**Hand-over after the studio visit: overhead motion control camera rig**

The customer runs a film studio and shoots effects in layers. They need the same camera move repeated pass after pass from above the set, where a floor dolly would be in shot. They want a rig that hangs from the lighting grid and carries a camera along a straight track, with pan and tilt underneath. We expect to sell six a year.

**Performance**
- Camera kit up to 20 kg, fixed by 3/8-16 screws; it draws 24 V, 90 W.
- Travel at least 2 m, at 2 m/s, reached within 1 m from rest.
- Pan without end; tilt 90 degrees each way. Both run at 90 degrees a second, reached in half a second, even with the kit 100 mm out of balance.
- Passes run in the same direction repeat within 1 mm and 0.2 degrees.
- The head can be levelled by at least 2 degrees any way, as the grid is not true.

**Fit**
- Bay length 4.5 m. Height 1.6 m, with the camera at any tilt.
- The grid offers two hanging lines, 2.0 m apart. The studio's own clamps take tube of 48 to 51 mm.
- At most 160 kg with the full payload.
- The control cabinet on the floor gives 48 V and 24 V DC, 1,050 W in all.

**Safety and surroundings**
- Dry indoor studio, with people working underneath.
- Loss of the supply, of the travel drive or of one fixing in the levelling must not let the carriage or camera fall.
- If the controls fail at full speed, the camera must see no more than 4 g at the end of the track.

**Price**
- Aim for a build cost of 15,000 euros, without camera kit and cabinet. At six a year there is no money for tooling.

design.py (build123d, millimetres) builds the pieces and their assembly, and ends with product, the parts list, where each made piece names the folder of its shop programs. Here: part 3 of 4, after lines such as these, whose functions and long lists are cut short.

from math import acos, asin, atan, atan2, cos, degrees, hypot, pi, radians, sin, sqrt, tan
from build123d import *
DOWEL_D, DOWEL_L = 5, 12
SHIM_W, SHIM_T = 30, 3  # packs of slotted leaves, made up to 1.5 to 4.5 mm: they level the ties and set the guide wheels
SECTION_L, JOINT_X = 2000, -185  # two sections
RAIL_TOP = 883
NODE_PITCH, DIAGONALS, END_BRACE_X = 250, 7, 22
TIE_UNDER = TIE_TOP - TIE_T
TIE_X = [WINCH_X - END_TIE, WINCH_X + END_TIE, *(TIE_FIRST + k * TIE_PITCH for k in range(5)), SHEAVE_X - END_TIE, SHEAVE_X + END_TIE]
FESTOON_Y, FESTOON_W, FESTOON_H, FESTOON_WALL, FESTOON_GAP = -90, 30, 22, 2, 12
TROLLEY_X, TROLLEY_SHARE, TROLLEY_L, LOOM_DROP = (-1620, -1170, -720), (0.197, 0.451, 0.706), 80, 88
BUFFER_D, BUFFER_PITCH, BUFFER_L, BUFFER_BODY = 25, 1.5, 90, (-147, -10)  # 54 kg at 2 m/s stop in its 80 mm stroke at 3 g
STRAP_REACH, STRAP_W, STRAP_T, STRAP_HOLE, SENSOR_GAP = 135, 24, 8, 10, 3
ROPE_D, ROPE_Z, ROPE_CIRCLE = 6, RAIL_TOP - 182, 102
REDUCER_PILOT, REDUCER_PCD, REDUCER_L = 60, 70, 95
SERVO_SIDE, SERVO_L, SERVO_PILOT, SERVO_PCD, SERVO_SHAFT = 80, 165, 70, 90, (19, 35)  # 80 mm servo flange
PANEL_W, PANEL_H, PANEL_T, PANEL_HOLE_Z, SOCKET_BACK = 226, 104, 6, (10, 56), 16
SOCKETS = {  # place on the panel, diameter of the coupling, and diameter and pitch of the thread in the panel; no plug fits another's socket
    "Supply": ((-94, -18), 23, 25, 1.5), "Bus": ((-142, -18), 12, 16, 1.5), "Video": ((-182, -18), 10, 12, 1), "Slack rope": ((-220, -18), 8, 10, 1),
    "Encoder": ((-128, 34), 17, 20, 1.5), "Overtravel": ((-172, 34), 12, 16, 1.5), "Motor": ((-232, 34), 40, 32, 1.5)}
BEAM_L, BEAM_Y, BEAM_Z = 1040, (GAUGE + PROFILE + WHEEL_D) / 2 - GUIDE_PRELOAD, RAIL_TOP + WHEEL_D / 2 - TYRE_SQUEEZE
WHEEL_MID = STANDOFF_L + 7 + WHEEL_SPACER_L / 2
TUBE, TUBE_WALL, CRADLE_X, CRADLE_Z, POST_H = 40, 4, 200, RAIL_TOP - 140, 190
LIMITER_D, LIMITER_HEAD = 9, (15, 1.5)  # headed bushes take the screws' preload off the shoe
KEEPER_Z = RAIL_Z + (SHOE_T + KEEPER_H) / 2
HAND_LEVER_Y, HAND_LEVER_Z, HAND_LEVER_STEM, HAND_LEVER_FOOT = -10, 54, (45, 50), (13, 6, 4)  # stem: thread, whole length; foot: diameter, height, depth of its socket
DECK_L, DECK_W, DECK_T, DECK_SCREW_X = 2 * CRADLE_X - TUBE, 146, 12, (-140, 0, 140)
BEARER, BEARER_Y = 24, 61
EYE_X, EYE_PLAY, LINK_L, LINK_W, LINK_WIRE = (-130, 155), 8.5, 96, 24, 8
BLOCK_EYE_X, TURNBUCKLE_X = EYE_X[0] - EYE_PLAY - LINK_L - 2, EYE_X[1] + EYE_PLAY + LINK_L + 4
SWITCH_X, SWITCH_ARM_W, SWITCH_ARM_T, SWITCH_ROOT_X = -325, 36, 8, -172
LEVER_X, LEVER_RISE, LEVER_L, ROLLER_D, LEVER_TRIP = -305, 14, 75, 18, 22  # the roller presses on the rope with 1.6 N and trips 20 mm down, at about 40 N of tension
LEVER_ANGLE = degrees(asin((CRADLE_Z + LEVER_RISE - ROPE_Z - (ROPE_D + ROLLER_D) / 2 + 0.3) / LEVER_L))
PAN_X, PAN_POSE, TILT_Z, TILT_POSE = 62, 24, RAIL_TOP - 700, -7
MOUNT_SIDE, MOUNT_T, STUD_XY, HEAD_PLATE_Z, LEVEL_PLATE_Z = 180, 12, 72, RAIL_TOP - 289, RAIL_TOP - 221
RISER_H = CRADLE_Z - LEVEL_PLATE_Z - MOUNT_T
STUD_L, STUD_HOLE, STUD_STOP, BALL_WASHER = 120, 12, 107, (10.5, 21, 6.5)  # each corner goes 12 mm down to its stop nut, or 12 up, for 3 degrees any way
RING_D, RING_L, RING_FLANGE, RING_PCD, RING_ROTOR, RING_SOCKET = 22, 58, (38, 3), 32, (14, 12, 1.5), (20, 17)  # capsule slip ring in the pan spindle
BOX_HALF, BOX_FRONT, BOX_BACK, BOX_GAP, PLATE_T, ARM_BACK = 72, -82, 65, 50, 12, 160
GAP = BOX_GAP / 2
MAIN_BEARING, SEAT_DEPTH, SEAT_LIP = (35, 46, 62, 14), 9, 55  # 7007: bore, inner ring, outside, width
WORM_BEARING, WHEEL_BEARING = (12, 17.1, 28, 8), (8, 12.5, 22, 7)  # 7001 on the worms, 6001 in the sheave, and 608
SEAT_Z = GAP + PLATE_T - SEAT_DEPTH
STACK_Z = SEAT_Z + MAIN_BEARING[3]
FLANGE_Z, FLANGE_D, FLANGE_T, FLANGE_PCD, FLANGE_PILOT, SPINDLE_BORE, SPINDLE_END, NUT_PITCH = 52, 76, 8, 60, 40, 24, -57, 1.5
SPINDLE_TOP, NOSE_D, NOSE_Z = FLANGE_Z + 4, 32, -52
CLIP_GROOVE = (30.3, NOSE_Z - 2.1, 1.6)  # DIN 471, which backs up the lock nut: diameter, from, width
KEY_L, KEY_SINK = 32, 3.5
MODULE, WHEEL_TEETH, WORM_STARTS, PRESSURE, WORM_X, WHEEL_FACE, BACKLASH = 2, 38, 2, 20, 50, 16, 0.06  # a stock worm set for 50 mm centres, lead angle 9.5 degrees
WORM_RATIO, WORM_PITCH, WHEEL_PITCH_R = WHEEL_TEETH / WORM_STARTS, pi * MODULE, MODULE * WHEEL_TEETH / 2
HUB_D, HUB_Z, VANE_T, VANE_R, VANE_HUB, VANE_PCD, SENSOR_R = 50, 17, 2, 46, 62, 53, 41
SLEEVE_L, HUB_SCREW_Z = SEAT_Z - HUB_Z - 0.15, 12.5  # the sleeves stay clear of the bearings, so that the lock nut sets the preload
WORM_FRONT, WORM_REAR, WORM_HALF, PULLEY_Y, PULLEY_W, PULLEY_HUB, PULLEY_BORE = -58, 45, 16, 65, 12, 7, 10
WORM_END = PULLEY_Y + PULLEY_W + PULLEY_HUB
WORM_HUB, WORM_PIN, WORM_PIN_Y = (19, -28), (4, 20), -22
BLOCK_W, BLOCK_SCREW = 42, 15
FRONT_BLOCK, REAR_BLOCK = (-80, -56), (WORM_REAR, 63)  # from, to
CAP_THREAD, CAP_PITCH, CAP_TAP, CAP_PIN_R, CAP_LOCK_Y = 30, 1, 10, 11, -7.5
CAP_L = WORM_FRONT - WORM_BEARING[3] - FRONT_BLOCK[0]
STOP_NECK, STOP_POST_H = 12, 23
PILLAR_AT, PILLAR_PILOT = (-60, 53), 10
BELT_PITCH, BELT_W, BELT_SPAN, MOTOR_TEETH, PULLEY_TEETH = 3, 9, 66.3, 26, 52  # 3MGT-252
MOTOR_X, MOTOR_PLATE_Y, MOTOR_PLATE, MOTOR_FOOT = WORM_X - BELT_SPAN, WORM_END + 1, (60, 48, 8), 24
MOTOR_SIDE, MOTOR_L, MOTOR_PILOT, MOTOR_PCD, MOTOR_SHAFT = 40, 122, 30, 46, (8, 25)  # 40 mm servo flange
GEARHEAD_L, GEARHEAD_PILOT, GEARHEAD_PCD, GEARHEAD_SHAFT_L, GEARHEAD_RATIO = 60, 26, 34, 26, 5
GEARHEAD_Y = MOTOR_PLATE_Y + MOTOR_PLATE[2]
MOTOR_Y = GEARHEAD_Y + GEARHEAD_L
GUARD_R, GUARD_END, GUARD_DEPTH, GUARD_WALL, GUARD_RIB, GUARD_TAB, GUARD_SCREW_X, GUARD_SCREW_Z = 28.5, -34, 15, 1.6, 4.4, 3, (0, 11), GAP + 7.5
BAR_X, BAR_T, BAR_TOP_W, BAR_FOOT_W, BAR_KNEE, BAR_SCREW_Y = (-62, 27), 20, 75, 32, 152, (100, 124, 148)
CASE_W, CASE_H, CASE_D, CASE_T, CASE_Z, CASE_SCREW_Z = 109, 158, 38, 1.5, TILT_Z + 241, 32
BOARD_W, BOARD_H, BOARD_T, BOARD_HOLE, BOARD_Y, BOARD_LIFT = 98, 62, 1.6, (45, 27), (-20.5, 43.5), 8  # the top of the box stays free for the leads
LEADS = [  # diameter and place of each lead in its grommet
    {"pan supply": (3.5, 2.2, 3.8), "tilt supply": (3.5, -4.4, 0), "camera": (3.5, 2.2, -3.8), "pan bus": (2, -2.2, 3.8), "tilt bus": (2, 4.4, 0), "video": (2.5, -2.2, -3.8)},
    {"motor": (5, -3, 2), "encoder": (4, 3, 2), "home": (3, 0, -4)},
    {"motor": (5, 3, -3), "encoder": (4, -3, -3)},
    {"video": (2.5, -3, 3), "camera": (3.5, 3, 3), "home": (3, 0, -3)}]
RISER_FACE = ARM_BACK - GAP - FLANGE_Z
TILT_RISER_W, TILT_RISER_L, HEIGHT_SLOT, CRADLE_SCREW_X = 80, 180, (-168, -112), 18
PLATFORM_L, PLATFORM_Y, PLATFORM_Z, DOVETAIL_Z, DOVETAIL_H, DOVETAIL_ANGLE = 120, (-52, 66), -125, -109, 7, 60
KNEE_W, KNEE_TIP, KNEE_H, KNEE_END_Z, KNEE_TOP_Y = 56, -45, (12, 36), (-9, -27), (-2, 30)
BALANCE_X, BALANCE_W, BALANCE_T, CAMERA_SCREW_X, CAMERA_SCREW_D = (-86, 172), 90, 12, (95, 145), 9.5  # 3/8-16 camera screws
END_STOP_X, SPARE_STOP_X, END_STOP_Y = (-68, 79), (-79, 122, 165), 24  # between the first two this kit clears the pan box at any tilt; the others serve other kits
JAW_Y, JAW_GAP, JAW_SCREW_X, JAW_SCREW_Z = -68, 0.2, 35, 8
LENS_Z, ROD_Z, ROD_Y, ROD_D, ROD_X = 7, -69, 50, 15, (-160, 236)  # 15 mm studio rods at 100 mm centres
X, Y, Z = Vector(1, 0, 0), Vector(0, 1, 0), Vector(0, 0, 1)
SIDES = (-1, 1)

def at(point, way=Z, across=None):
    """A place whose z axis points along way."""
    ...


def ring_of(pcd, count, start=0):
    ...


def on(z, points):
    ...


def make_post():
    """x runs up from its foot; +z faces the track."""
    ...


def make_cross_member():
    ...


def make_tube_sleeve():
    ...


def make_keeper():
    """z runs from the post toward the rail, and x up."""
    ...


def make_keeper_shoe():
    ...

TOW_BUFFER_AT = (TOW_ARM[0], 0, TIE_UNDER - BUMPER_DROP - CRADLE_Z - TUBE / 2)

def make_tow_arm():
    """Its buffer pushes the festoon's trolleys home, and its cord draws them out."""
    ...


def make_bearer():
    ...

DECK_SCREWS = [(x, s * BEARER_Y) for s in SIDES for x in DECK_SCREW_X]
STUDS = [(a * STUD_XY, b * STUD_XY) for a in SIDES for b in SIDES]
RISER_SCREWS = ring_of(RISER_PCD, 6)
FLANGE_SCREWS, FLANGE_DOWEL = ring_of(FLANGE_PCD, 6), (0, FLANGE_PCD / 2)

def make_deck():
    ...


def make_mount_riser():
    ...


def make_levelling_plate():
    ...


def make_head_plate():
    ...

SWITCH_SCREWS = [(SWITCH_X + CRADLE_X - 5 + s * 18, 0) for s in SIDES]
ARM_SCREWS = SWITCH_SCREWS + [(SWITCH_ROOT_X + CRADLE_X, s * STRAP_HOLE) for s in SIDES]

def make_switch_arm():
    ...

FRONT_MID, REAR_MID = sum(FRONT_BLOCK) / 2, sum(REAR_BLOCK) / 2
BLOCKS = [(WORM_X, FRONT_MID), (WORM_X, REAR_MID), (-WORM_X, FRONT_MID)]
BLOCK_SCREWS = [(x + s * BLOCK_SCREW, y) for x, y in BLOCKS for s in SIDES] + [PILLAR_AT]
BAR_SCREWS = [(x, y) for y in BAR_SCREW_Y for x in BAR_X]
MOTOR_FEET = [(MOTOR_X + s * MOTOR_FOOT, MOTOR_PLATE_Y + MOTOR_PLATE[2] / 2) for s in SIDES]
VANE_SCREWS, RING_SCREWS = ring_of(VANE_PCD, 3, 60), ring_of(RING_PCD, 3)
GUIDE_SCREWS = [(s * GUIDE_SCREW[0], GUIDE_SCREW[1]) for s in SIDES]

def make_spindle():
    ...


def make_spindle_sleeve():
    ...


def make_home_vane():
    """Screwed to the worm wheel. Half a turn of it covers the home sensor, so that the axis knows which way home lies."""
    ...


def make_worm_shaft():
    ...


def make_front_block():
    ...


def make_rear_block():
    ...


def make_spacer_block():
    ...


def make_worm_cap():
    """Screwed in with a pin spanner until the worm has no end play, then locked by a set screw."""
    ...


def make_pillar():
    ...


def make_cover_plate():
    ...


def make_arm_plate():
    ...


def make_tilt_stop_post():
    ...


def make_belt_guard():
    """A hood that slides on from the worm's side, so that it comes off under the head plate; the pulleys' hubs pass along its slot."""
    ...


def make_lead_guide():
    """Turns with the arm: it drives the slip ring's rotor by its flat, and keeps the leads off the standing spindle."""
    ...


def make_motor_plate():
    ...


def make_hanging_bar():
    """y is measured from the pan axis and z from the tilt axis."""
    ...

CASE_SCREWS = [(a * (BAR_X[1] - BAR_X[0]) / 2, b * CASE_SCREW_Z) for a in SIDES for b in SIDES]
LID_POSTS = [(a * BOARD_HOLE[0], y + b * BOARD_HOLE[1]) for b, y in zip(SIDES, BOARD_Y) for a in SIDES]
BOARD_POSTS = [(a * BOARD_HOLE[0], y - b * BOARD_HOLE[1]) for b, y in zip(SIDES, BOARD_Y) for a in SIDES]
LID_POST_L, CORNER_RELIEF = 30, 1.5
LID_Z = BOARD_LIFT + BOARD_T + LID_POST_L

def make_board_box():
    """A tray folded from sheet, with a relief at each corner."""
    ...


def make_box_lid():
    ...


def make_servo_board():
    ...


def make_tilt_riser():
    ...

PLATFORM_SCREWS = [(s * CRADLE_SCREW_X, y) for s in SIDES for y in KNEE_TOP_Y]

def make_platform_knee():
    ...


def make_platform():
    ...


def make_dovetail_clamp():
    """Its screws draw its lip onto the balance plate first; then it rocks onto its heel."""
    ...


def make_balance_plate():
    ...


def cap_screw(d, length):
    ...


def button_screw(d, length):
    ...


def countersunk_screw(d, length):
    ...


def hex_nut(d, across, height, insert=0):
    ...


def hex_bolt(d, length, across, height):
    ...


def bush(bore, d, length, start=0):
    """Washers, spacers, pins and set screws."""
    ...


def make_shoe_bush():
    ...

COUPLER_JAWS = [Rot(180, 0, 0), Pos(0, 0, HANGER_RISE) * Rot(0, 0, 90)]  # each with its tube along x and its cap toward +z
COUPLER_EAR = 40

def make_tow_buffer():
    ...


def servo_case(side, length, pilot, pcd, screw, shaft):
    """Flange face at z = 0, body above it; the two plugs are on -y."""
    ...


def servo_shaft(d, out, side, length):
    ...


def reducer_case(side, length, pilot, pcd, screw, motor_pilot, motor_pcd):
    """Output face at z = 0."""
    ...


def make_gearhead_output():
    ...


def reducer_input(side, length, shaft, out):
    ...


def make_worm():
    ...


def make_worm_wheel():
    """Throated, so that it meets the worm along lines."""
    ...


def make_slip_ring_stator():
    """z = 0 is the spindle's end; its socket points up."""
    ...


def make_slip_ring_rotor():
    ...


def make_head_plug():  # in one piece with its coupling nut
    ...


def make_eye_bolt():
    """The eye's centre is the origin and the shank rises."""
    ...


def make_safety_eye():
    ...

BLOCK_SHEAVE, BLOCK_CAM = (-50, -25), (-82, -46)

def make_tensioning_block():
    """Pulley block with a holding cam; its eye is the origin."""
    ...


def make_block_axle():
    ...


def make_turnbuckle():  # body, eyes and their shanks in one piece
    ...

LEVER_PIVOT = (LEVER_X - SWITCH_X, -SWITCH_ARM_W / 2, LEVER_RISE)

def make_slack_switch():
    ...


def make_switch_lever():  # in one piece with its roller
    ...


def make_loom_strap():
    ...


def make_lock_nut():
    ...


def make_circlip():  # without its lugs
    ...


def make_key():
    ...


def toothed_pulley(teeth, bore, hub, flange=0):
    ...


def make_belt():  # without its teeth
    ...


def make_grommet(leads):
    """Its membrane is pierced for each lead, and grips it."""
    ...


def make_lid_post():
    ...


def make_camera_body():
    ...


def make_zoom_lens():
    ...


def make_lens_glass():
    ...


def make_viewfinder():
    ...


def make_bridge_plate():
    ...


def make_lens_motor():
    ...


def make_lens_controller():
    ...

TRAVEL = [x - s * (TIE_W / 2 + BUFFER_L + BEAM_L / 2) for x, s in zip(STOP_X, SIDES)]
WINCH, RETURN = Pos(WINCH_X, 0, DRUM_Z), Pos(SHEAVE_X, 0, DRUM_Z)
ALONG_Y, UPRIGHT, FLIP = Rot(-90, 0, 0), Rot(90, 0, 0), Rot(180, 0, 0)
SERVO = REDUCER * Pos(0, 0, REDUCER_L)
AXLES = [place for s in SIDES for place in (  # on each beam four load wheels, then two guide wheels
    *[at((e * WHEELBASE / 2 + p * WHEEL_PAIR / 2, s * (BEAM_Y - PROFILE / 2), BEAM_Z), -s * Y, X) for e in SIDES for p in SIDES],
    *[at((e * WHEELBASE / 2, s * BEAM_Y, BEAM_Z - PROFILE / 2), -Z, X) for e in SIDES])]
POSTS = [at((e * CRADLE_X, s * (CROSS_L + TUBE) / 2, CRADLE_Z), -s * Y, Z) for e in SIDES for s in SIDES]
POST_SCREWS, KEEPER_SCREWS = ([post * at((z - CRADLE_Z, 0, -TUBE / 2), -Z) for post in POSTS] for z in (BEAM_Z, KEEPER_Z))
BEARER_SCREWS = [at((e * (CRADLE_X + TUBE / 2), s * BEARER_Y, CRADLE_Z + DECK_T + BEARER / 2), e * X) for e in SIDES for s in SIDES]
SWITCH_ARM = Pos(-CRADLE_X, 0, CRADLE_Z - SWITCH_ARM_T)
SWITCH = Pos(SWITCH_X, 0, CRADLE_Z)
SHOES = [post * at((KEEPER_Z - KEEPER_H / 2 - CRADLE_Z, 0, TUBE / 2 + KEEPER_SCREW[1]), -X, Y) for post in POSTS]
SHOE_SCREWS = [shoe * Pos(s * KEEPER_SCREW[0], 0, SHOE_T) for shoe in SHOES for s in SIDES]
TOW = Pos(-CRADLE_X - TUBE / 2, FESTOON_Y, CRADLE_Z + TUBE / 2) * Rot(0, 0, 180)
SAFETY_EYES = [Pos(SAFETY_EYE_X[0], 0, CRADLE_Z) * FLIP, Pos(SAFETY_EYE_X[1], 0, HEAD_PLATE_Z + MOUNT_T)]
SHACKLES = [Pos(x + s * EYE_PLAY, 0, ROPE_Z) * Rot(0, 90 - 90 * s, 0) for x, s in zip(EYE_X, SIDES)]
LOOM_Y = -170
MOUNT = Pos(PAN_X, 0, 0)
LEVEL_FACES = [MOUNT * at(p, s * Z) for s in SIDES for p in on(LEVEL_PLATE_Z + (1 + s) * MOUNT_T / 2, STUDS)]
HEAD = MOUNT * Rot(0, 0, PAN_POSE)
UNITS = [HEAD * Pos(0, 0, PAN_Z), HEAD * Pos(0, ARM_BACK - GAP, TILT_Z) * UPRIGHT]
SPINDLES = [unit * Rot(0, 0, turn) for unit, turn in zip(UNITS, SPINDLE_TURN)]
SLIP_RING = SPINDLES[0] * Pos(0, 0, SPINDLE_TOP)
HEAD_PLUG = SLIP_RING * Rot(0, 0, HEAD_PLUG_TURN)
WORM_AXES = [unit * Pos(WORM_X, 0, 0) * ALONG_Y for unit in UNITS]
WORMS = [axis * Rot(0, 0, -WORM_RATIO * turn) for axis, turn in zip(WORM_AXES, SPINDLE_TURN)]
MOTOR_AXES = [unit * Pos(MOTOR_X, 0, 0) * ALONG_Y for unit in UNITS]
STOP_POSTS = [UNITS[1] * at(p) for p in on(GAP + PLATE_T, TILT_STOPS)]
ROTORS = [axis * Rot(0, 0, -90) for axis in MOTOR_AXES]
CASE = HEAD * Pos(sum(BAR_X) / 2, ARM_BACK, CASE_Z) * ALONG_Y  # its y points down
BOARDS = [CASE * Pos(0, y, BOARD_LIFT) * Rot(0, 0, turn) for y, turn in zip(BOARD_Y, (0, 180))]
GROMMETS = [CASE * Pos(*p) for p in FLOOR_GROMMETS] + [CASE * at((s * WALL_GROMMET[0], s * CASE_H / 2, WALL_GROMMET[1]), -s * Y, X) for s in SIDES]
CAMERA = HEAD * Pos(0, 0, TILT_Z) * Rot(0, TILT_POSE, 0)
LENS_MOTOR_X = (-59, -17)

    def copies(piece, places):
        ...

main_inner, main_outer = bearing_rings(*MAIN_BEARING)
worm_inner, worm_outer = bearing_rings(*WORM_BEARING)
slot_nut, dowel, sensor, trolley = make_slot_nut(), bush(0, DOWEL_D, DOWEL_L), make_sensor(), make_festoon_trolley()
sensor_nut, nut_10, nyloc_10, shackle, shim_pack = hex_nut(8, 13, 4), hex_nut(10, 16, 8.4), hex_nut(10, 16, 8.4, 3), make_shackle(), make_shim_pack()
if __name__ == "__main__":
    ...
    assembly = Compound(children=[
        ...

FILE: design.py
        *copies(make_post(), POSTS),  # Post
        *copies(make_cross_member(), [Pos(e * CRADLE_X, 0, CRADLE_Z + TUBE / 2) * Rot(0, 0, -90 * e) for e in SIDES]),  # Cross member
        *copies(make_keeper(), [post * Pos(KEEPER_Z - CRADLE_Z, 0, TUBE / 2) for post in POSTS]),  # Keeper
        *copies(button_screw(8, 55), KEEPER_SCREWS),  # Keeper screw
        *copies(make_keeper_shoe(), SHOES),  # Keeper shoe
        *copies(make_shoe_bush(), SHOE_SCREWS),  # Shoe bush
        *copies(button_screw(6, 20), [place * Pos(0, 0, LIMITER_HEAD[1]) for place in SHOE_SCREWS]),  # Shoe screw
        TOW * make_tow_arm(),  # Tow arm-1
        TOW * at(TOW_BUFFER_AT, X) * make_tow_buffer(),  # Tow buffer-1
        *copies(make_tube_sleeve(), POST_SCREWS + KEEPER_SCREWS + BEARER_SCREWS),  # Tube sleeve
        *copies(shim_pack, [post * Pos(BEAM_Z - CRADLE_Z, 0, TUBE / 2) for post in POSTS]),  # Post shim
        *copies(slot_nut, [post * at((BEAM_Z - CRADLE_Z, 0, TUBE / 2 + SHIM_T), -Z, Y) for post in POSTS]),  # Post slot nut
        *copies(button_screw(8, 55), POST_SCREWS),  # Post screw
        *copies(make_bearer(), [Pos(0, s * BEARER_Y, CRADLE_Z + DECK_T) for s in SIDES]),  # Bearer
        *copies(button_screw(8, 60), BEARER_SCREWS),  # Bearer screw
        Pos(0, 0, CRADLE_Z) * make_deck(),  # Deck-1
        *copies(countersunk_screw(6, 25), [at(p, -Z) for p in on(CRADLE_Z, DECK_SCREWS)]),  # Deck screw
        *copies(make_eye_bolt(), [Pos(x, 0, ROPE_Z) for x in EYE_X]),  # Eye bolt
        *copies(nyloc_10, [Pos(x, 0, CRADLE_Z + DECK_T) for x in EYE_X]),  # Eye nut
        SHACKLES[0] * shackle,  # Block shackle-1
        SHACKLES[1] * shackle,  # Turnbuckle shackle-1
        *copies(cap_screw(8, 45), [place * at((0, -LINK_W / 2 - 5, 0), -Y) for place in SHACKLES]),  # Shackle pin
        *copies(hex_nut(8, 13, 6.8, 2.4), [place * at((0, LINK_W / 2 + 5, 0), Y) for place in SHACKLES]),  # Shackle nut
        Pos(BLOCK_EYE_X, 0, ROPE_Z) * make_tensioning_block(),  # Tensioning block-1
        *copies(make_block_axle(), [at((BLOCK_EYE_X + x, 0, ROPE_Z + z), Y) for x, z in (BLOCK_SHEAVE, BLOCK_CAM)]),  # Tensioning block axle
        Pos(TURNBUCKLE_X, 0, ROPE_Z) * make_turnbuckle(),  # Turnbuckle-1
        SWITCH_ARM * make_switch_arm(),  # Switch arm-1
        SWITCH * make_slack_switch(),  # Slack rope switch-1
        SWITCH * Pos(*LEVER_PIVOT) * Rot(0, -LEVER_ANGLE, 0) * make_switch_lever(),  # Switch lever-1
        *copies(button_screw(5, 16), [SWITCH_ARM * at(p, -Z) for p in on(0, ARM_SCREWS)]),  # Switch screw
        Pos(-CRADLE_X, LOOM_Y, CRADLE_Z + TUBE / 2) * make_loom_strap(),  # Loom strap-1

        MOUNT * Pos(0, 0, CRADLE_Z - RISER_H) * make_mount_riser(),  # Mount riser-1
        MOUNT * Pos(0, 0, LEVEL_PLATE_Z) * make_levelling_plate(),  # Levelling plate-1
        *copies(cap_screw(6, 25), [MOUNT * at(p, s * Z) for s, z in zip(SIDES, (LEVEL_PLATE_Z, CRADLE_Z + DECK_T)) for p in on(z, RISER_SCREWS)]),  # Riser screw
        *copies(hex_bolt(10, STUD_L, 16, 6.4), [MOUNT * at(p, -Z) for p in on(HEAD_PLATE_Z, STUDS)]),  # Levelling stud
        *copies(nut_10, [MOUNT * at(p) for p in on(HEAD_PLATE_Z + MOUNT_T, STUDS)]),  # Stud lock nut
        *copies(bush(*BALL_WASHER), LEVEL_FACES),  # Spherical washer
        *copies(nut_10, [face * Pos(0, 0, BALL_WASHER[2]) for face in LEVEL_FACES]),  # Levelling nut
        *copies(nyloc_10, [MOUNT * at(p) for p in on(HEAD_PLATE_Z + STUD_STOP, STUDS)]),  # Stud stop nut
        *copies(make_safety_eye(), SAFETY_EYES),  # Safety eye
        MOUNT * Pos(0, 0, HEAD_PLATE_Z) * make_head_plate(),  # Head plate-1
        SLIP_RING * make_slip_ring_stator(),  # Slip ring stator-1
        UNITS[0] * Pos(0, 0, SPINDLE_TOP) * make_slip_ring_rotor(),  # Slip ring rotor-1
        *copies(button_screw(3, 8), [SLIP_RING * at(p) for p in on(RING_FLANGE[1], RING_SCREWS)]),  # Slip ring screw
        HEAD_PLUG * make_head_plug(),  # Head plug-1
        UNITS[0] * make_lead_guide(),  # Lead guide-1
        *copies(button_screw(4, 20), [UNITS[0] * at(p, -Z) for p in on(-GAP - 2 * PLATE_T, GUIDE_SCREWS)]),  # Guide screw

        *copies(make_spindle(), SPINDLES),  # Spindle
        *copies(cap_screw(6, 20), [spindle * at(p) for spindle in SPINDLES for p in on(FLANGE_Z + PLATE_T, FLANGE_SCREWS)]),  # Flange screw
        *copies(dowel, [spindle * Pos(*FLANGE_DOWEL, FLANGE_Z - DOWEL_L / 2) for spindle in SPINDLES]),  # Flange dowel
        *copies(main_inner, [unit * at((0, 0, -s * SEAT_Z), -s * Z) for unit in UNITS for s in SIDES]),  # Spindle bearing inner
        *copies(main_outer, [unit * at((0, 0, -s * SEAT_Z), -s * Z) for unit in UNITS for s in SIDES]),  # Spindle bearing outer
        *copies(make_spindle_sleeve(), [spindle * at((0, 0, -s * HUB_Z), -s * Z) for spindle in SPINDLES for s in SIDES]),  # Spindle sleeve
        *copies(make_key(), [spindle * Pos(MAIN_BEARING[0] / 2 - KEY_SINK, 0, 0) for spindle in SPINDLES]),  # Key
        *copies(make_worm_wheel(), SPINDLES),  # Worm wheel
        *copies(bush(0, 5, 6, -6), [spindle * at((-MAIN_BEARING[0] / 2 - 6, 0, HUB_SCREW_Z), -X) for spindle in SPINDLES]),  # Hub screw
        *copies(make_home_vane(), [spindle * Pos(0, 0, -HUB_Z) for spindle in SPINDLES]),  # Home vane
        *copies(button_screw(3, 8), [spindle * at(p, -Z) for spindle in SPINDLES for p in on(-HUB_Z, VANE_SCREWS)]),  # Vane screw
        *copies(make_lock_nut(), [spindle * at((0, 0, -STACK_Z), -Z) for spindle in SPINDLES]),  # Spindle lock nut
        *copies(make_circlip(), [spindle * Pos(0, 0, CLIP_GROOVE[1] + 0.05) for spindle in SPINDLES]),  # Spindle circlip
        *copies(make_cover_plate(), [unit * Pos(0, 0, GAP) for unit in UNITS]),  # Cover plate
        *copies(make_arm_plate(), [unit * Pos(0, 0, -GAP) for unit in UNITS]),  # Arm plate
        *copies(make_front_block(), [unit * Pos(*BLOCKS[0]) for unit in UNITS]),  # Front block
        *copies(make_rear_block(), [unit * Pos(*BLOCKS[1]) for unit in UNITS]),  # Rear block
        *copies(make_spacer_block(), [unit * Pos(*BLOCKS[2]) for unit in UNITS]),  # Spacer block
        *copies(make_pillar(), [unit * Pos(*PILLAR_AT) for unit in UNITS]),  # Pillar
        *copies(dowel, [unit * Pos(x, y, -s * GAP - DOWEL_L / 2) for unit in UNITS for s in SIDES for x, y in BLOCKS]),  # Block dowel
        *copies(hex_bolt(5, 20, 8, 3.5), [unit * at(p) for unit in UNITS for p in on(GAP + PLATE_T, BLOCK_SCREWS)]),  # Cover screw
        *copies(button_screw(5, 20), [unit * at(p, -Z) for unit in UNITS for p in on(-GAP - PLATE_T, BLOCK_SCREWS)]),  # Block screw
        *copies(make_worm_shaft(), WORMS),  # Worm shaft
        *copies(make_worm(), WORMS),  # Worm
        *copies(bush(0, *WORM_PIN), [worm * at((-WORM_PIN[1] / 2, 0, WORM_PIN_Y), X) for worm in WORMS]),  # Worm pin
        *copies(worm_inner, [axis * Pos(0, 0, y) for axis in WORM_AXES for y in (WORM_FRONT - WORM_BEARING[3], WORM_REAR)]),  # Worm bearing inner
        *copies(worm_outer, [axis * Pos(0, 0, y) for axis in WORM_AXES for y in (WORM_FRONT - WORM_BEARING[3], WORM_REAR)]),  # Worm bearing outer
        *copies(make_worm_cap(), [axis * Pos(0, 0, WORM_FRONT - WORM_BEARING[3]) * FLIP for axis in WORM_AXES]),  # Worm cap
        *copies(bush(0, 4, 6, -6), [unit * at((WORM_X + BLOCK_W / 2, FRONT_MID + CAP_LOCK_Y, 0), X) for unit in UNITS]),  # Cap lock screw
        *copies(toothed_pulley(PULLEY_TEETH, PULLEY_BORE, 22), [worm * Pos(0, 0, PULLEY_Y) for worm in WORMS]),  # Worm pulley
        *copies(bush(0, 4, 5, -5), [worm * at((PULLEY_BORE / 2 + 4.5, 0, WORM_END - PULLEY_HUB / 2), X) for worm in WORMS]),  # Worm pulley screw
        *copies(make_motor_plate(), [unit * Pos(MOTOR_X, MOTOR_PLATE_Y, 0) for unit in UNITS]),  # Motor plate
        *copies(button_screw(4, 20), [unit * at(p, -Z) for unit in UNITS for p in on(-GAP - PLATE_T, MOTOR_FEET)]),  # Motor foot screw
        *copies(reducer_case(MOTOR_SIDE, GEARHEAD_L, GEARHEAD_PILOT, GEARHEAD_PCD, 4, MOTOR_PILOT, MOTOR_PCD), [axis * Pos(0, 0, GEARHEAD_Y) for axis in MOTOR_AXES]),  # Gearhead case
        *copies(make_gearhead_output(), [rotor * Pos(0, 0, GEARHEAD_Y) for rotor in ROTORS]),  # Gearhead output
        *copies(reducer_input(MOTOR_SIDE, GEARHEAD_L, *MOTOR_SHAFT), [rotor * Pos(0, 0, GEARHEAD_Y) for rotor in ROTORS]),  # Gearhead input
        *copies(button_screw(4, 16), [axis * at(p, -Z) for axis in MOTOR_AXES for p in on(MOTOR_PLATE_Y, ring_of(GEARHEAD_PCD, 4, 45))]),  # Gearhead screw
        *copies(servo_case(MOTOR_SIDE, MOTOR_L, MOTOR_PILOT, MOTOR_PCD, 4, MOTOR_SHAFT[0]), [axis * Pos(0, 0, MOTOR_Y) for axis in MOTOR_AXES]),  # Head servo
        *copies(servo_shaft(*MOTOR_SHAFT, MOTOR_SIDE, MOTOR_L), [rotor * Pos(0, 0, MOTOR_Y) for rotor in ROTORS]),  # Head servo rotor
        *copies(cap_screw(4, 12), [axis * at(p) for axis in MOTOR_AXES for p in on(MOTOR_Y + MOTOR_SIDE / 8, ring_of(MOTOR_PCD, 4, 45))]),  # Head servo screw
        *copies(toothed_pulley(MOTOR_TEETH, PULLEY_BORE, 20, 28), [rotor * Pos(0, 0, PULLEY_Y) for rotor in ROTORS]),  # Motor pulley
        *copies(bush(0, 4, 5, -5), [rotor * at((PULLEY_BORE / 2 + 4.5, 0, WORM_END - PULLEY_HUB / 2), X) for rotor in ROTORS]),  # Motor pulley screw
        *copies(make_belt(), [axis * Pos(0, 0, PULLEY_Y + PULLEY_W / 2) for axis in MOTOR_AXES]),  # Toothed belt
        *copies(make_belt_guard(), UNITS),  # Belt guard
        *copies(button_screw(4, 10), [unit * at((x, BOX_BACK + GUARD_TAB, GUARD_SCREW_Z), Y) for unit in UNITS for x in GUARD_SCREW_X]),  # Guard screw
        *copies(sensor, [unit * at((0, -SENSOR_R, -HUB_Z - 1), -Z) for unit in UNITS]),  # Home sensor
        *copies(sensor_nut, [unit * at((0, -SENSOR_R, -GAP - PLATE_T), -Z, X) for unit in UNITS]),  # Home sensor nut

        *copies(make_hanging_bar(), [HEAD * Pos(x, 0, TILT_Z) for x in BAR_X]),  # Hanging bar
        *copies(cap_screw(6, 25), [UNITS[0] * at(p) for p in on(-GAP, BAR_SCREWS)] + [UNITS[1] * at(p, -Z) for p in on(-GAP - PLATE_T, BAR_SCREWS[2:])]),  # Bar screw
        *copies(cap_screw(6, 55), [UNITS[1] * at(p, -Z) for p in on(-GAP - PLATE_T, BAR_SCREWS[:2])]),  # Bar bolt
        *copies(hex_nut(6, 10, 5.2, 1.8), [UNITS[1] * at(p) for p in on(BAR_FOOT_W - GAP, BAR_SCREWS[:2])]),  # Bar nut
        CASE * make_board_box(),  # Board box-1
        *copies(button_screw(4, 10), [CASE * at(p) for p in on(CASE_T, CASE_SCREWS)]),  # Box screw
        *copies(bush(3, 4.2, BOARD_LIFT), [CASE * at(p) for p in on(0, LID_POSTS + BOARD_POSTS)]),  # Board standoff
        GROMMETS[0] * make_grommet(LEADS[0]),  # Loom grommet-1
        GROMMETS[1] * make_grommet(LEADS[1]),  # Tilt lead grommet-1
        GROMMETS[2] * make_grommet(LEADS[2]),  # Pan lead grommet-1
        GROMMETS[3] * make_grommet(LEADS[3]),  # Camera lead grommet-1
        *copies(make_servo_board(), BOARDS),  # Servo board
        *copies(button_screw(3, 6), [CASE * at(p) for p in on(BOARD_LIFT + BOARD_T, BOARD_POSTS)]),  # Board screw
        *copies(make_lid_post(), [CASE * at(p) for p in on(BOARD_LIFT + BOARD_T, LID_POSTS)]),  # Lid post
        CASE * Pos(0, 0, LID_Z) * make_box_lid(),  # Box lid-1
        *copies(button_screw(3, 6), [CASE * at(p) for p in on(LID_Z + CASE_T, LID_POSTS)]),  # Lid screw

        *copies(make_tilt_stop_post(), STOP_POSTS),  # Tilt stop post
        *copies(bush(12.5, 19, STOP_POST_H - STOP_NECK, STOP_NECK), STOP_POSTS),  # Tilt stop buffer

        *copies(button_screw(8, 35), [post * Pos(0, 0, STOP_POST_H) for post in STOP_POSTS]),  # Tilt stop screw
        SPINDLES[1] * Pos(0, 0, FLANGE_Z) * make_tilt_riser(),  # Tilt riser-1
        CAMERA * Pos(0, 0, PLATFORM_Z) * make_platform_knee(),  # Platform knee-1
        *copies(bush(6.4, 12, 1.6), [CAMERA * at((s * CRADLE_SCREW_X, RISER_FACE, PLATFORM_Z + z), Y) for s in SIDES for z in KNEE_END_Z]),  # Height washer
        *copies(cap_screw(6, 25), [CAMERA * at((s * CRADLE_SCREW_X, RISER_FACE + 1.6, PLATFORM_Z + z), Y) for s in SIDES for z in KNEE_END_Z]),  # Height screw
        CAMERA * Pos(0, 0, PLATFORM_Z) * make_platform(),  # Platform-1
        *copies(countersunk_screw(6, 25), [CAMERA * at(p) for p in on(DOVETAIL_Z - 0.3, PLATFORM_SCREWS)]),  # Platform screw
        CAMERA * Pos(0, 0, PLATFORM_Z) * make_dovetail_clamp(),  # Dovetail clamp-1
        *copies(cap_screw(6, 30), [CAMERA * at((s * JAW_SCREW_X, JAW_Y, PLATFORM_Z + JAW_SCREW_Z), -Y) for s in SIDES]),  # Clamp screw
        CAMERA * Pos(0, 0, DOVETAIL_Z) * make_balance_plate(),  # Balance plate-1
        *copies(cap_screw(4, 10), [CAMERA * at((x, END_STOP_Y, DOVETAIL_Z), -Z) for x in END_STOP_X]),  # End stop screw
        *copies(bush(0, CAMERA_SCREW_D, 18, -18) + bush(0, 18, 5), [CAMERA * at((x, 0, DOVETAIL_Z + 6), -Z) for x in CAMERA_SCREW_X]),  # Camera screw
        CAMERA * make_bridge_plate(),  # Camera bridge plate-1
        CAMERA * make_camera_body(),  # Camera body-1
        CAMERA * make_zoom_lens(),  # Zoom lens-1
        CAMERA * make_lens_glass(),  # Lens glass-1
        CAMERA * make_viewfinder(),  # Viewfinder-1
        *copies(bush(0, ROD_D, ROD_X[1] - ROD_X[0]), [CAMERA * at((ROD_X[0], s * ROD_Y, ROD_Z), X) for s in SIDES]),  # Support rod
        *copies(make_lens_motor(), [CAMERA * Pos(x, 0, 0) for x in LENS_MOTOR_X]),  # Lens motor
        CAMERA * make_lens_controller(),  # Lens controller-1
    ])

    # ============================================================ words for the product
    def n(name, *numbers):
        return [f"{name}-{k}" for k in numbers or (1,)]

    def run(name, count, after=0):
        return n(name, *range(after + 1, after + count + 1))

    def point(place, *p):
        return [round(v, 4) for v in (place * Pos(*p or (0, 0, 0))).position]

    def way(place, v):
        return [round(c, 7) for c in ((place * Pos(Vector(v))).position - place.position).normalized()]

    def put(names, source=None, travel=60, place=Location(), **more):
        return {"put": names, **({"from": way(place, source), "travel": travel} if source is not None else {}), **more}

    def thread(male, d, pitch, a, b):
        return {"male": male, "d": d, "pitch": pitch, "from": list(a), "to": list(b)}

    def made(names, material="aluminium 6061-T6", finish="aluminium", **more):
        return {name: {"folder": name.lower().replace(" ", "_"), "material": material, "finish": finish, **more} for name in names.split(", ")}

    def bought(names, what, finish=None, material=None, grams=None, **more):
        known = {"finish": finish or what.startswith("ISO") and "zinc steel", "material": material, "grams": grams}
        return {name: {"bought": what, **{k: v for k, v in known.items() if v}, **more} for name in names.split(", ")}

    def socket(name, what, grams):
        return bought(f"{name} socket", what, "nickel", "brass", grams, threads=[thread(True, *SOCKETS[name][2:], (0, 0, 0), (0, 0, -SOCKET_BACK))])

    def pairs(first, second, how):
        return [[a, b, how] for a, b in zip(first, second)]

    def via(body, place, *stations):
        return [[body, point(place, *p), way(place, d)] for p, d in stations]

    AXES = ("pan", "tilt")
    KIT = "cinema camera kit with zoom lens, finder, rods and lens motors, 24 V 90 W"
    REDUCER_80, REDUCER_40 = "planetary reducer size 80, 8:1, 50 N m, output bearings for 3 kN", "planetary reducer size 40, 5:1, 14 N m"
    TROLLEY, LIMIT_SWITCH = "festoon cable trolley with rubber bumper for 30 mm C-track", "roller lever limit switch 24 V 3 A with spring return, 0.1 N m"
    CAM_BLOCK, RIGGING_SCREW = "rope tensioning block with holding cam for 6 mm rope, 300 kg", "closed turnbuckle M8 with lock nuts, shackle and eye, 400 kg"
    CAPSULE = "capsule slip ring 22 mm with a keyed socket: 6 rings of 10 A, 4 of signal and one for 75 ohm video"
    HAND_LEVER = "adjustable clamping lever M8 x 50 with a snap-on steel swivel foot of 13 mm"
    WORLD = Location()
    SENSOR_THREAD = [thread(True, 8, 1, (0, 0, 0), (0, 0, 24))]
    SHACKLE_THREAD = [thread(False, 8, 1.25, (0, LINK_W / 2 - 5, 0), (0, LINK_W / 2 + 5, 0))]

    pieces = {
        **made("Chord, Diagonal, End brace, Tie saddle, Truss spigot, Hanger pipe, Cross tie, Stop block, Winch gear plate, Winch bearing plate, Rope drum, Sheave plate, "
               "Rope keeper bar, Return sheave, Sheave spacer, Post, Cross member, Keeper, Rail clamp, Tow arm, Switch arm, Head plate, Cover plate, Rear block, Spacer block, Pillar, "
               "Motor plate, Hanging bar, Tilt riser, Platform knee, Platform, Dovetail clamp, Balance plate"),
        **made("Rail, Side beam, Festoon track", "aluminium 6063-T6"),
        **made("Bearer, Deck, Mount riser, Levelling plate", finish="black anodised aluminium"),
        **made("Board box, Box lid", "aluminium 5052-H32", "black paint"),
        **made("Sensor strap", threads=[thread(False, 8, 1, (STRAP_REACH, 0, 0), (STRAP_REACH, 0, STRAP_T))]),
        **made("Arm plate", threads=[thread(False, 8, 1, (0, -SENSOR_R, 0), (0, -SENSOR_R, -PLATE_T))]),
        **made("Tube sleeve, Tilt stop post, Wheel standoff, Spindle sleeve", "stainless steel 303", "stainless steel"),
        **made("Connector panel", threads=[thread(False, d, pitch, (*place, 0), (*place, PANEL_T)) for place, _, d, pitch in SOCKETS.values()]),
        **made("Keeper shoe", "acetal (POM)", "black plastic"),
        **made("Front block", threads=[thread(False, CAP_THREAD, CAP_PITCH, (0, FRONT_BLOCK[0] - FRONT_MID, 0), (0, FRONT_BLOCK[0] - FRONT_MID + CAP_TAP, 0))]),
        **made("Worm cap", "stainless steel 303", "stainless steel", threads=[thread(True, CAP_THREAD, CAP_PITCH, (0, 0, 6), (0, 0, CAP_L + 3))]),
        **made("Spindle", "alloy steel 42CrMo4", "blackened steel", threads=[thread(True, MAIN_BEARING[0], NUT_PITCH, (0, 0, NOSE_Z), (0, 0, 2 - STACK_Z))]),
        **made("Worm shaft", "alloy steel 42CrMo4", "steel"),
        **made("Belt guard, Lead guide", "PA12", "black plastic"),
        **made("Home vane", "galvanised steel DX51D", "zinc steel"),
        **made("Servo board", "FR4", "green plastic"),
        **bought("Truss bolt", "ISO4762 M10x65"), **bought("Truss nut, Eye nut, Stud stop nut", "ISO7040 M10"), **bought("Tie screw", "ISO7380 M8x40"),
        **bought("Stop foot screw, Cheek screw, Tilt stop screw", "ISO7380 M8x35"), **bought("Rail screw", "ISO7380 M8x30"),
        **bought("Stop side screw", "ISO4762 M8x70"), **bought("Rail clamp screw", "ISO4762 M8x20"), **bought("Strap screw", "ISO4762 M5x16"),
        **bought("Overtravel nut, Home sensor nut", "ISO4035 M8x1"), **bought("Rope screw", "ISO4026 M6x10"), **bought("Keeper bar screw", "ISO7380 M6x30"), **bought("Festoon screw, Shoe screw", "ISO7380 M6x20"),
        **bought("Reducer screw, Travel servo screw, Flange screw", "ISO4762 M6x20"), **bought("Sheave bolt", "ISO4762 M12x140"), **bought("Sheave nut", "ISO7040 M12"),
        **bought("Panel screw", "ISO4762 M5x16"), **bought("Axle screw", "ISO4762 M8x50"), **bought("Post screw, Keeper screw", "ISO7380 M8x55"), **bought("Bearer screw", "ISO7380 M8x60"),
        **bought("Deck screw, Platform screw", "ISO10642 M6x25"), **bought("Switch screw", "ISO7380 M5x16"), **bought("Riser screw, Bar screw, Height screw", "ISO4762 M6x25"),
        **bought("Flange dowel, Block dowel", "ISO2338 5x12"), **bought("Levelling stud", "ISO4017 M10x120"), **bought("Levelling nut, Stud lock nut", "ISO4032 M10"),
        **bought("Block screw", "ISO7380 M5x20"), **bought("Hub screw", "ISO4026 M5x6"), **bought("Worm pulley screw, Motor pulley screw", "ISO4026 M4x5"), **bought("Motor foot screw, Guide screw", "ISO7380 M4x20"),
        **bought("Cover screw", "ISO4017 M5x20"), **bought("Worm pin", "ISO2338 4x20"), **bought("Gearhead screw", "ISO7380 M4x16"), **bought("Vane screw, Slip ring screw", "ISO7380 M3x8"),
        **bought("Bar bolt", "ISO4762 M6x55"), **bought("Bar nut", "ISO7040 M6"),
        **bought("Head servo screw", "ISO4762 M4x12"), **bought("End stop screw", "ISO4762 M4x10"), **bought("Box screw, Guard screw", "ISO7380 M4x10"), **bought("Board standoff", "STANDOFF M3x8"),
        **bought("Board screw, Lid screw", "ISO7380 M3x6"), **bought("Height washer", "ISO7089 M6"), **bought("Clamp screw", "ISO4762 M6x30"),
        **bought("Wheel bearing inner, Wheel bearing outer", "BEARING 608"),
        **bought("Sheave bearing inner, Sheave bearing outer", "BEARING 6001"),
        **bought("Worm bearing inner", "angular contact ball bearing 7001 2RS, 12 x 28 x 8", "steel", "bearing steel 100Cr6", 6),
        **bought("Worm bearing outer", "angular contact ball bearing 7001 2RS, 12 x 28 x 8", "steel", "bearing steel 100Cr6", 16),
        **bought("Spindle bearing inner, Spindle bearing outer", "angular contact ball bearing 7007 2RS, 35 x 62 x 14", "steel", "bearing steel 100Cr6", 78),
        **bought("Drum bearing inner, Drum bearing outer", "ball bearing 6007 2RS C4, 35 x 62 x 14", "steel", "bearing steel 100Cr6", 78),  # wide clearance, as both rings are pressed
        **bought("Rail slot nut, Stop slot nut, Axle slot nut, Post slot nut, Rail clamp slot nut", "T-slot nut M8 for a 10 mm slot", "zinc steel", "steel", 15, threads=[thread(False, 8, 1.25, (0, 0, -1.5), (0, 0, -10))]),
        **bought("Coupler body", "right-angle truss coupler for 48 to 51 mm tube, 750 kg", "aluminium", "aluminium", 300,
                 threads=[thread(False, 10, 1.5, point(jaw, 0, s * COUPLER_EAR, -1.5), point(jaw, 0, s * COUPLER_EAR, -14)) for jaw in COUPLER_JAWS for s in SIDES]),
        **bought("Coupler cap", "cap of the truss coupler", "aluminium", "aluminium", 125), **bought("Coupler screw", "ISO4762 M10x30"),
        **bought("Tie shim, Post shim", "pack of slotted shims 30 x 30 for M8, leaves of 0.1 to 1 mm", "stainless steel", "stainless steel", 17),
        **bought("Festoon trolley", TROLLEY, "zinc steel", "steel", 130), **bought("Trolley bumper", TROLLEY, "black rubber", "rubber", 2),
        **bought("Tow buffer", "rubber buffer 20 x 15 with an M6 x 10 steel stud", "black rubber", "rubber", 11, threads=[thread(True, 6, 1, (0, 0, 0), (0, 0, -10))]),
        **bought("Shoe bush", "headed compression limiter for M6, 9 x 8", "brass", "brass", 4),
        **bought("Rail clamp lever", HAND_LEVER, "black paint", "steel", 85, threads=[thread(True, 8, 1.25, (0, 0, 0), (0, 0, -HAND_LEVER_STEM[0]))]),
        **bought("Rail clamp foot", HAND_LEVER, "steel", "steel", 5),
        **bought("Rail clamp spring", "compression spring, 12 mm outside, 1.5 mm wire, 40 mm long", "steel", "spring steel", 5),  # drawn as a sleeve, at its fitted length
        **bought("Festoon end clamp", "festoon end clamp for 30 mm C-track", "zinc steel", "steel", 130),
        **bought("Buffer", "hydraulic shock absorber M25 x 1.5, stroke 80 mm, 150 J", "blackened steel", "steel", 540, threads=[thread(True, BUFFER_D, BUFFER_PITCH, *((0, 0, z) for z in BUFFER_BODY))]),
        **bought("Buffer nut", "lock nut M25 x 1.5", "blackened steel", "steel", 35, threads=[thread(False, BUFFER_D, BUFFER_PITCH, (0, 0, 0), (0, 0, 10))]),
        **bought("Tilt stop buffer", "polyurethane buffer sleeve 19 x 12.5 x 11, 90 Shore A", "black rubber", "TPU", 2),
        **bought("Cap lock screw", "brass-tipped set screw M4 x 6", "blackened steel", "steel", 0.5, threads=[thread(True, 4, 0.7, (0, 0, 0), (0, 0, -6))]),
        **bought("Overtravel sensor", "inductive proximity sensor M8 x 1, 24 V, normally closed, 6 mm on all metals", "stainless steel", "stainless steel", 12, threads=SENSOR_THREAD),
        **bought("Home sensor", "inductive proximity sensor M8 x 1, 24 V, 2 mm on steel", "stainless steel", "stainless steel", 12, threads=SENSOR_THREAD),
        **socket("Supply", "panel plug M23, 8 poles of 15 A", 70), **socket("Bus", "panel socket M12, A-coded, 8 poles", 20), **socket("Video", "panel socket BNC, 75 ohm", 12),
        **socket("Slack rope", "panel socket M8, 4 poles", 8), **socket("Overtravel", "panel socket M12, B-coded, 5 poles", 20), **socket("Encoder", "panel plug M17, 12 poles", 40),
        **socket("Motor", "panel power plug M40, 4 poles of 70 A and a brake pair", 220),
        **bought("Reducer case", REDUCER_80, "dark grey paint", "steel", 1550,
                 threads=[thread(False, 6, 1, (x, y, z), (x, y, z + s * 15)) for pcd, z, s in ((REDUCER_PCD, 0, 1), (SERVO_PCD, REDUCER_L, -1)) for x, y in ring_of(pcd, 4, 45)]),
        **bought("Reducer output", REDUCER_80, "steel", "steel", 400),
        **bought("Reducer input", REDUCER_80, "steel", "steel", 150),
        **bought("Gearhead case", REDUCER_40, "dark grey paint", "steel", 270,
                 threads=[thread(False, 4, 0.7, (x, y, z), (x, y, z + s * 10)) for pcd, z, s in ((GEARHEAD_PCD, 0, 1), (MOTOR_PCD, GEARHEAD_L, -1)) for x, y in ring_of(pcd, 4, 45)]),
        **bought("Gearhead output", REDUCER_40, "steel", "steel", 55), **bought("Gearhead input", REDUCER_40, "steel", "steel", 25),
        **bought("Worm", "worm, module 2, 2 starts, right hand, case-hardened and ground, bore 14 H7", "steel", "case-hardened steel 16MnCr5", 87),
        **bought("Worm wheel", "throated worm wheel, module 2, 38 teeth, CuSn12, 70 N m, finish-bored 35 with keyway and tapped holes", "bronze", "phosphor bronze", 720,
                 threads=[thread(False, 5, 0.8, (-HUB_D / 2, 0, HUB_SCREW_Z), (-MAIN_BEARING[0] / 2, 0, HUB_SCREW_Z)), *[thread(False, 3, 0.5, (x, y, VANE_T - HUB_Z), (x, y, VANE_T - HUB_Z + 8)) for x, y in VANE_SCREWS]]),
        **bought("Travel servo", "servo motor 48 V 750 W 2.4 N m 3000 rpm with multi-turn absolute encoder and brake 2.4 N m", "black paint", "aluminium", 2300),
        **bought("Travel servo rotor", "servo motor 48 V 750 W 2.4 N m 3000 rpm with multi-turn absolute encoder and brake 2.4 N m", "steel", "steel", 630),
        **bought("Head servo", "servo motor 24 V 100 W 0.32 N m 3000 rpm with absolute encoder and brake 0.32 N m", "black paint", "aluminium", 580),
        **bought("Head servo rotor", "servo motor 24 V 100 W 0.32 N m 3000 rpm with absolute encoder and brake 0.32 N m", "steel", "steel", 110),
        **bought("Skate wheel", "skate wheel 70 x 45, polyurethane throughout", "#f08a1e plastic", "TPU", 135, inside="black plastic"),
        **bought("Wheel spacer", "skate bearing spacer 8 x 10", "steel", "steel", 3),
        **bought("Eye bolt", "collared eye bolt M10, 400 kg in any direction", "stainless steel", "stainless steel", 130, threads=[thread(True, 10, 1.5, (0, 0, CRADLE_Z - ROPE_Z), (0, 0, CRADLE_Z - ROPE_Z + 26))]),
        **bought("Safety eye", "eye bolt DIN 580 M8, 140 kg", "zinc steel", "steel", 50, threads=[thread(True, 8, 1.25, (0, 0, 0), (0, 0, -MOUNT_T))]),
        **bought("Spherical washer", "spherical washer with its seat, DIN 6319 C and D, for M10", "blackened steel", "steel", 12),  # the pair as one
        **bought("Slip ring stator", CAPSULE, "aluminium", "aluminium", 70, threads=[thread(True, RING_SOCKET[0], 1, (0, 0, 7), (0, 0, RING_SOCKET[1]))]),
        **bought("Slip ring rotor", CAPSULE, "black plastic", "PA6", 30),
        **bought("Head plug", "keyed elbow plug M20 x 1: 6 poles of 10 A, 4 of signal and a 75 ohm coaxial one", "nickel", "brass", 80, threads=[thread(False, RING_SOCKET[0], 1, (0, 0, 8), (0, 0, RING_SOCKET[1]))]),
        **bought("Block shackle", CAM_BLOCK, "stainless steel", "stainless steel", 105, threads=SHACKLE_THREAD),
        **bought("Shackle pin", "ISO4762 M8x45"), **bought("Shackle nut", "ISO7040 M8"),
        **bought("Turnbuckle shackle", RIGGING_SCREW, "stainless steel", "stainless steel", 105, threads=SHACKLE_THREAD),
        **bought("Tensioning block", CAM_BLOCK, "#f5a623 paint", "aluminium", 150),
        **bought("Tensioning block axle", CAM_BLOCK, "stainless steel", "stainless steel", 25),
        **bought("Turnbuckle", RIGGING_SCREW, "blackened steel", "steel", 70),
        **bought("Switch lever", LIMIT_SWITCH, "black plastic", "PA6", 20), **bought("Slack rope switch", LIMIT_SWITCH, "black plastic", "PA6", 90,
                 threads=[thread(False, 5, 0.8, (x - CRADLE_X - SWITCH_X, y, 0), (x - CRADLE_X - SWITCH_X, y, 10)) for x, y in SWITCH_SCREWS]),
        **bought("Loom strap", "webbing cable strap", "black fabric", "webbing", 10),
        **bought("Key", "parallel key DIN 6885 B 6 x 6 x 32", "steel", "steel C45", 9),
        **bought("Spindle lock nut", "self-locking shaft nut KMK 7, M35 x 1.5", "blackened steel", "steel", 70, threads=[thread(False, MAIN_BEARING[0], NUT_PITCH, (0, 0, 0), (0, 0, 9))]),
        **bought("Spindle circlip", "circlip DIN 471 32 x 1.5", "blackened steel", "spring steel", 4, flexible=True),
        **bought("Worm pulley", "toothed pulley 3MGT, 52 teeth, 10 mm bore", "aluminium", "aluminium", 62, threads=[thread(False, 4, 0.7, (11, 0, PULLEY_W + PULLEY_HUB / 2), (5, 0, PULLEY_W + PULLEY_HUB / 2))]),
        **bought("Motor pulley", "toothed pulley 3MGT, 26 teeth, 10 mm bore", "aluminium", "aluminium", 17, threads=[thread(False, 4, 0.7, (10, 0, PULLEY_W + PULLEY_HUB / 2), (5, 0, PULLEY_W + PULLEY_HUB / 2))]),
        **bought("Toothed belt", "toothed belt 3MGT-252, 9 mm wide", "black rubber", "rubber", 6),
        **bought("Loom grommet, Tilt lead grommet, Pan lead grommet, Camera lead grommet", "split multi-cable grommet with strain relief for a 20 mm hole", "black rubber", "rubber", 2),
        **bought("Lid post", "hexagon spacer M3 x 30, male and female", "nickel", "brass", 6,
                 threads=[thread(True, 3, 0.5, (0, 0, 0), (0, 0, -6)), thread(False, 3, 0.5, (0, 0, LID_POST_L), (0, 0, LID_POST_L - 8))]),
        **bought("Camera screw", "camera screw 3/8-16 x 18", "stainless steel", "stainless steel", 18, threads=[thread(True, CAMERA_SCREW_D, 1.5875, (0, 0, 0), (0, 0, -18))]),
        **bought("Camera bridge plate", KIT, "aluminium", "aluminium", 900,
                 threads=[thread(False, CAMERA_SCREW_D, 1.5875, (x, 0, DOVETAIL_Z + BALANCE_T), (x, 0, DOVETAIL_Z + BALANCE_T + 16)) for x in CAMERA_SCREW_X]),
        **bought("Camera body", KIT, "#3a3a3e paint", "aluminium", 4200), **bought("Zoom lens", KIT, "black paint", "aluminium", 5000),
        **bought("Lens glass", KIT, "#101820 plastic", "glass", 150), **bought("Viewfinder", KIT, "#2c2c30 paint", "aluminium", 900),
        **bought("Support rod", KIT, "stainless steel", "stainless steel", 200), **bought("Lens motor", KIT, "black paint", "aluminium", 300),
        **bought("Lens controller", KIT, "black paint", "aluminium", 550),
    }

    def on_spindle(u):
        k = u + 1
        return [f"{name}-{k}" for name in ("Spindle", "Flange dowel", "Key", "Worm wheel", "Hub screw", "Home vane", "Spindle lock nut", "Spindle circlip")] + [
            copy for name, count in (("Flange screw", 6), ("Vane screw", 3), ("Spindle bearing inner", 2), ("Spindle sleeve", 2)) for copy in run(name, count, count * u)]

    def counted(**counts):
        return [copy for name, count in counts.items() for copy in run(name.replace("_", " "), count)]

    camera_kit = counted(Camera_bridge_plate=1, Camera_body=1, Zoom_lens=1, Lens_glass=1, Viewfinder=1, Support_rod=2, Lens_motor=2, Lens_controller=1)
    grommets = counted(Loom_grommet=1, Tilt_lead_grommet=1, Pan_lead_grommet=1, Camera_lead_grommet=1)
    WHEELS, TROLLEYS = range(1, len(AXLES) + 1), range(1, len(TROLLEY_X) + 1)
    bodies = {
        "track": n("Chord"),
        "carriage": on_spindle(0) + counted(
            Side_beam=2, Axle_slot_nut=12, Wheel_standoff=12, Wheel_bearing_inner=24, Wheel_spacer=12, Axle_screw=12, Post=4, Cross_member=2, Keeper=4, Keeper_screw=4, Keeper_shoe=4, Shoe_bush=8, Shoe_screw=8, Tow_arm=1, Tow_buffer=1,
            Rail_clamp=1, Rail_clamp_slot_nut=2, Rail_clamp_screw=2, Rail_clamp_lever=1, Rail_clamp_spring=1, Rail_clamp_foot=1,
            Tube_sleeve=12, Post_shim=4, Post_slot_nut=4, Post_screw=4, Bearer=2, Bearer_screw=4, Deck=1, Deck_screw=6, Eye_bolt=2, Eye_nut=2, Switch_arm=1, Slack_rope_switch=1, Switch_screw=4, Loom_strap=1,
            Mount_riser=1, Levelling_plate=1, Riser_screw=12, Levelling_stud=4, Stud_lock_nut=4, Spherical_washer=8, Levelling_nut=8, Stud_stop_nut=4, Safety_eye=2, Head_plate=1, Slip_ring_stator=1, Slip_ring_screw=3, Head_plug=1),
        "arm": grommets + counted(
            Spindle_bearing_outer=4, Cover_plate=2, Arm_plate=2, Front_block=2, Rear_block=2, Spacer_block=2, Pillar=2, Block_dowel=12, Cover_screw=14, Block_screw=14, Worm_bearing_outer=4, Worm_cap=2, Cap_lock_screw=2,
            Motor_plate=2, Motor_foot_screw=4, Gearhead_case=2, Gearhead_screw=8, Head_servo=2, Head_servo_screw=8, Toothed_belt=2, Home_sensor=2, Home_sensor_nut=2, Slip_ring_rotor=1, Lead_guide=1, Guide_screw=2,
            Hanging_bar=2, Bar_screw=10, Bar_bolt=2, Bar_nut=2, Board_box=1, Box_screw=4, Board_standoff=8,
            Servo_board=2, Board_screw=4, Lid_post=4, Box_lid=1, Lid_screw=4, Tilt_stop_post=2, Tilt_stop_buffer=2, Tilt_stop_screw=2, Belt_guard=2, Guard_screw=4),
        "cradle": on_spindle(1) + camera_kit + counted(
            Tilt_riser=1, Platform_knee=1, Height_washer=4, Height_screw=4, Platform=1, Platform_screw=4, Dovetail_clamp=1, Clamp_screw=2, Balance_plate=1, End_stop_screw=2, Camera_screw=2),
        "block": counted(Block_shackle=1, Shackle_pin=1, Shackle_nut=1, Tensioning_block=1, Tensioning_block_axle=2),
        "turnbuckle": ["Turnbuckle shackle-1", "Shackle pin-2", "Shackle nut-2", "Turnbuckle-1"],
        "switch lever": n("Switch lever"),
        "drum": counted(Rope_drum=1, Rope_screw=2, Drum_bearing_inner=1, Reducer_output=1),
        "travel rotor": counted(Travel_servo_rotor=1, Reducer_input=1),
        "sheave": counted(Return_sheave=1, Sheave_bearing_outer=2),
        **{f"{axis} worm": [f"{name}-{u + 1}" for name in ("Worm shaft", "Worm", "Worm pin", "Worm pulley", "Worm pulley screw")] + run("Worm bearing inner", 2, 2 * u) for u, axis in enumerate(AXES)},
        **{f"{axis} pulley": n("Gearhead output", u) + n("Motor pulley", u) + n("Motor pulley screw", u) for u, axis in enumerate(AXES, 1)},
        **{f"{axis} rotor": n("Head servo rotor", u) + n("Gearhead input", u) for u, axis in enumerate(AXES, 1)},
        **{f"wheel {k}": n("Skate wheel", k) + n("Wheel bearing outer", k, k + 12) for k in WHEELS},
        **{f"trolley {k}": n("Festoon trolley", k) + n("Trolley bumper", k) for k in TROLLEYS},
    }

    def braces(section, face):
        k = 4 * section + face
        return run("Diagonal", DIAGONALS, DIAGONALS * k) + run("End brace", 2, 2 * k)

    def saddles(section):
        return [(f"Tie saddle-{2 * k + side + 1}", f"Chord-{4 * section + side + 1}") for k, x in enumerate(TIE_X) if (x > JOINT_X) == section for side in (0, 1)]

    joins = [  # all welds are TIG fillets
        *[[brace, f"Chord-{4 * s + c % 4 + 1}", "weld"] for s in (0, 1) for f in range(4) for brace in braces(s, f) for c in (f, f - 1)],
        *[[*pair, "weld"] for s in (0, 1) for pair in saddles(s)],
        *pairs(run("Post", 4), n("Cross member", 1, 1, 2, 2), "weld"), ["Tow arm-1", "Cross member-1", "weld"],
        *pairs(run("Coupler cap", 8), n("Chord", 4, 3, 8, 7) + n("Hanger pipe", 1, 1, 2, 2), "clamp"),
        ["Festoon end clamp-1", "Festoon track-1", "clamp"],
        *pairs(run("Wheel bearing outer", 24), 2 * run("Skate wheel", 12), "press"),
        *pairs(run("Sheave bearing outer", 2), 2 * n("Return sheave"), "press"),
        ["Drum bearing inner-1", "Rope drum-1", "press"], ["Drum bearing outer-1", "Winch bearing plate-1", "press"], *pairs(n("Worm bearing outer", 2, 4), run("Rear block", 2), "press"),
        *pairs(run("Spindle bearing outer", 4), ["Cover plate-1", "Arm plate-1", "Cover plate-2", "Arm plate-2"], "press"),
        *pairs(run("Worm bearing inner", 4), n("Worm shaft", 1, 1, 2, 2), "press"), *pairs(run("Worm pin", 2), run("Worm shaft", 2), "press"),
        *pairs(run("Flange dowel", 2), run("Spindle", 2), "press"),
        *pairs(run("Block dowel", 12), [f"{name} block-{u}" for u in (1, 1, 2, 2) for name in ("Front", "Rear", "Spacer")], "press"),
        *pairs(run("Board standoff", 8), 8 * n("Board box"), "press"), *pairs(grommets, 4 * n("Board box"), "snap"),
        ["Block shackle-1", "Tensioning block-1", "linked"], ["Turnbuckle shackle-1", "Turnbuckle-1", "linked"],
        ["Loom strap-1", "Cross member-1", "tie"],
        ["Rail clamp foot-1", "Rail clamp lever-1", "snap"],
    ]

    def hinge(name, parent, child, place, axis=Z, **more):
        return {"name": name, "type": "hinge", "on": parent, "moves": child, "at": point(place), "axis": way(place, axis), **more}

    joints = [
        {"name": "travel", "type": "slide", "on": "track", "moves": "carriage", "at": [0, 0, RAIL_TOP], "axis": [1, 0, 0], "range": TRAVEL},  # from buffer to buffer; the sensors trip 25 mm sooner, and the buffers give 80 mm more
        hinge("pan", "carriage", "arm", UNITS[0]),  # without end, through the slip ring
        hinge("tilt", "arm", "cradle", UNITS[1], -Z, range=[-90 - TILT_POSE, 90 - TILT_POSE]),
        *[hinge(f"{body} shackle", "carriage", body, place, Y, slack=True) for body, place in zip(("block", "turnbuckle"), SHACKLES)],  # each pin lies loose in its eye and the taut rope holds it out
        hinge("switch lever", "carriage", "switch lever", SWITCH * Pos(*LEVER_PIVOT), Y, range=[-LEVER_TRIP, 0], holds_by="load"),  # the taut rope holds it up against the switch's own spring
        hinge("drum", "track", "drum", WINCH, Y), hinge("travel rotor", "track", "travel rotor", SERVO), hinge("sheave", "track", "sheave", RETURN, Y),
        *[hinge(f"{axis} worm", "arm", f"{axis} worm", place) for axis, place in zip(AXES, WORM_AXES)],
        *[hinge(f"{axis} pulley", "arm", f"{axis} pulley", place * Pos(0, 0, GEARHEAD_Y)) for axis, place in zip(AXES, MOTOR_AXES)],
        *[hinge(f"{axis} rotor", "arm", f"{axis} rotor", place * Pos(0, 0, MOTOR_Y)) for axis, place in zip(AXES, MOTOR_AXES)],
        *[hinge(f"wheel {k}", "carriage", f"wheel {k}", axle * Pos(0, 0, WHEEL_MID)) for k, axle in zip(WHEELS, AXLES)],
        *[{"name": f"trolley {k}", "type": "slide", "on": "track", "moves": f"trolley {k}", "at": [x, FESTOON_Y, TIE_UNDER - FESTOON_H / 2], "axis": [1, 0, 0]} for k, x in zip(TROLLEYS, TROLLEY_X)],
    ]

    ROPE_RATIO = -360 / (pi * ROPE_CIRCLE)  # degrees of the drum for a millimetre of travel
    couples = [
        {"follows": "drum", "drive": "travel", "ratio": ROPE_RATIO, "cable": True},  # the drum drives the carriage, and winds its ropes on and off rather than pulling them through
        {"follows": "travel rotor", "drive": "drum", "ratio": 8, "between": ["Reducer input-1", "Reducer output-1"], "unit": True},
        # Both worm meshes run in tacky synthetic worm gear grease, NLGI 2 and safe on bronze, brushed on at assembly and every 100 hours
        *[{"follows": f"{axis} worm", "drive": axis, "ratio": WORM_RATIO, "starts": WORM_STARTS, "between": [f"Worm-{u}", f"Worm wheel-{u}"]} for u, axis in enumerate(AXES, 1)],
        *[{"follows": f"{axis} pulley", "drive": f"{axis} worm", "between": [f"Motor pulley-{u}", f"Worm pulley-{u}"], "belt": f"Toothed belt-{u}"} for u, axis in enumerate(AXES, 1)],
        *[{"follows": f"{axis} rotor", "drive": f"{axis} pulley", "ratio": GEARHEAD_RATIO, "between": [f"Gearhead input-{u}", f"Gearhead output-{u}"], "unit": True} for u, axis in enumerate(AXES, 1)],
        *[{"follows": f"wheel {k}", "drive": "travel", "between": [f"Skate wheel-{k}", f"Rail-{1 + (k > 6)}"], "friction": True} for k in WHEELS],  # idlers that carry no drive
        *[{"follows": f"trolley {k}", "drive": "travel", "ratio": share, "cable": True} for k, share in zip(TROLLEYS, TROLLEY_SHARE)],  # the tow cords draw them out and the tow arm pushes them home, one after another and not in even shares
    ]
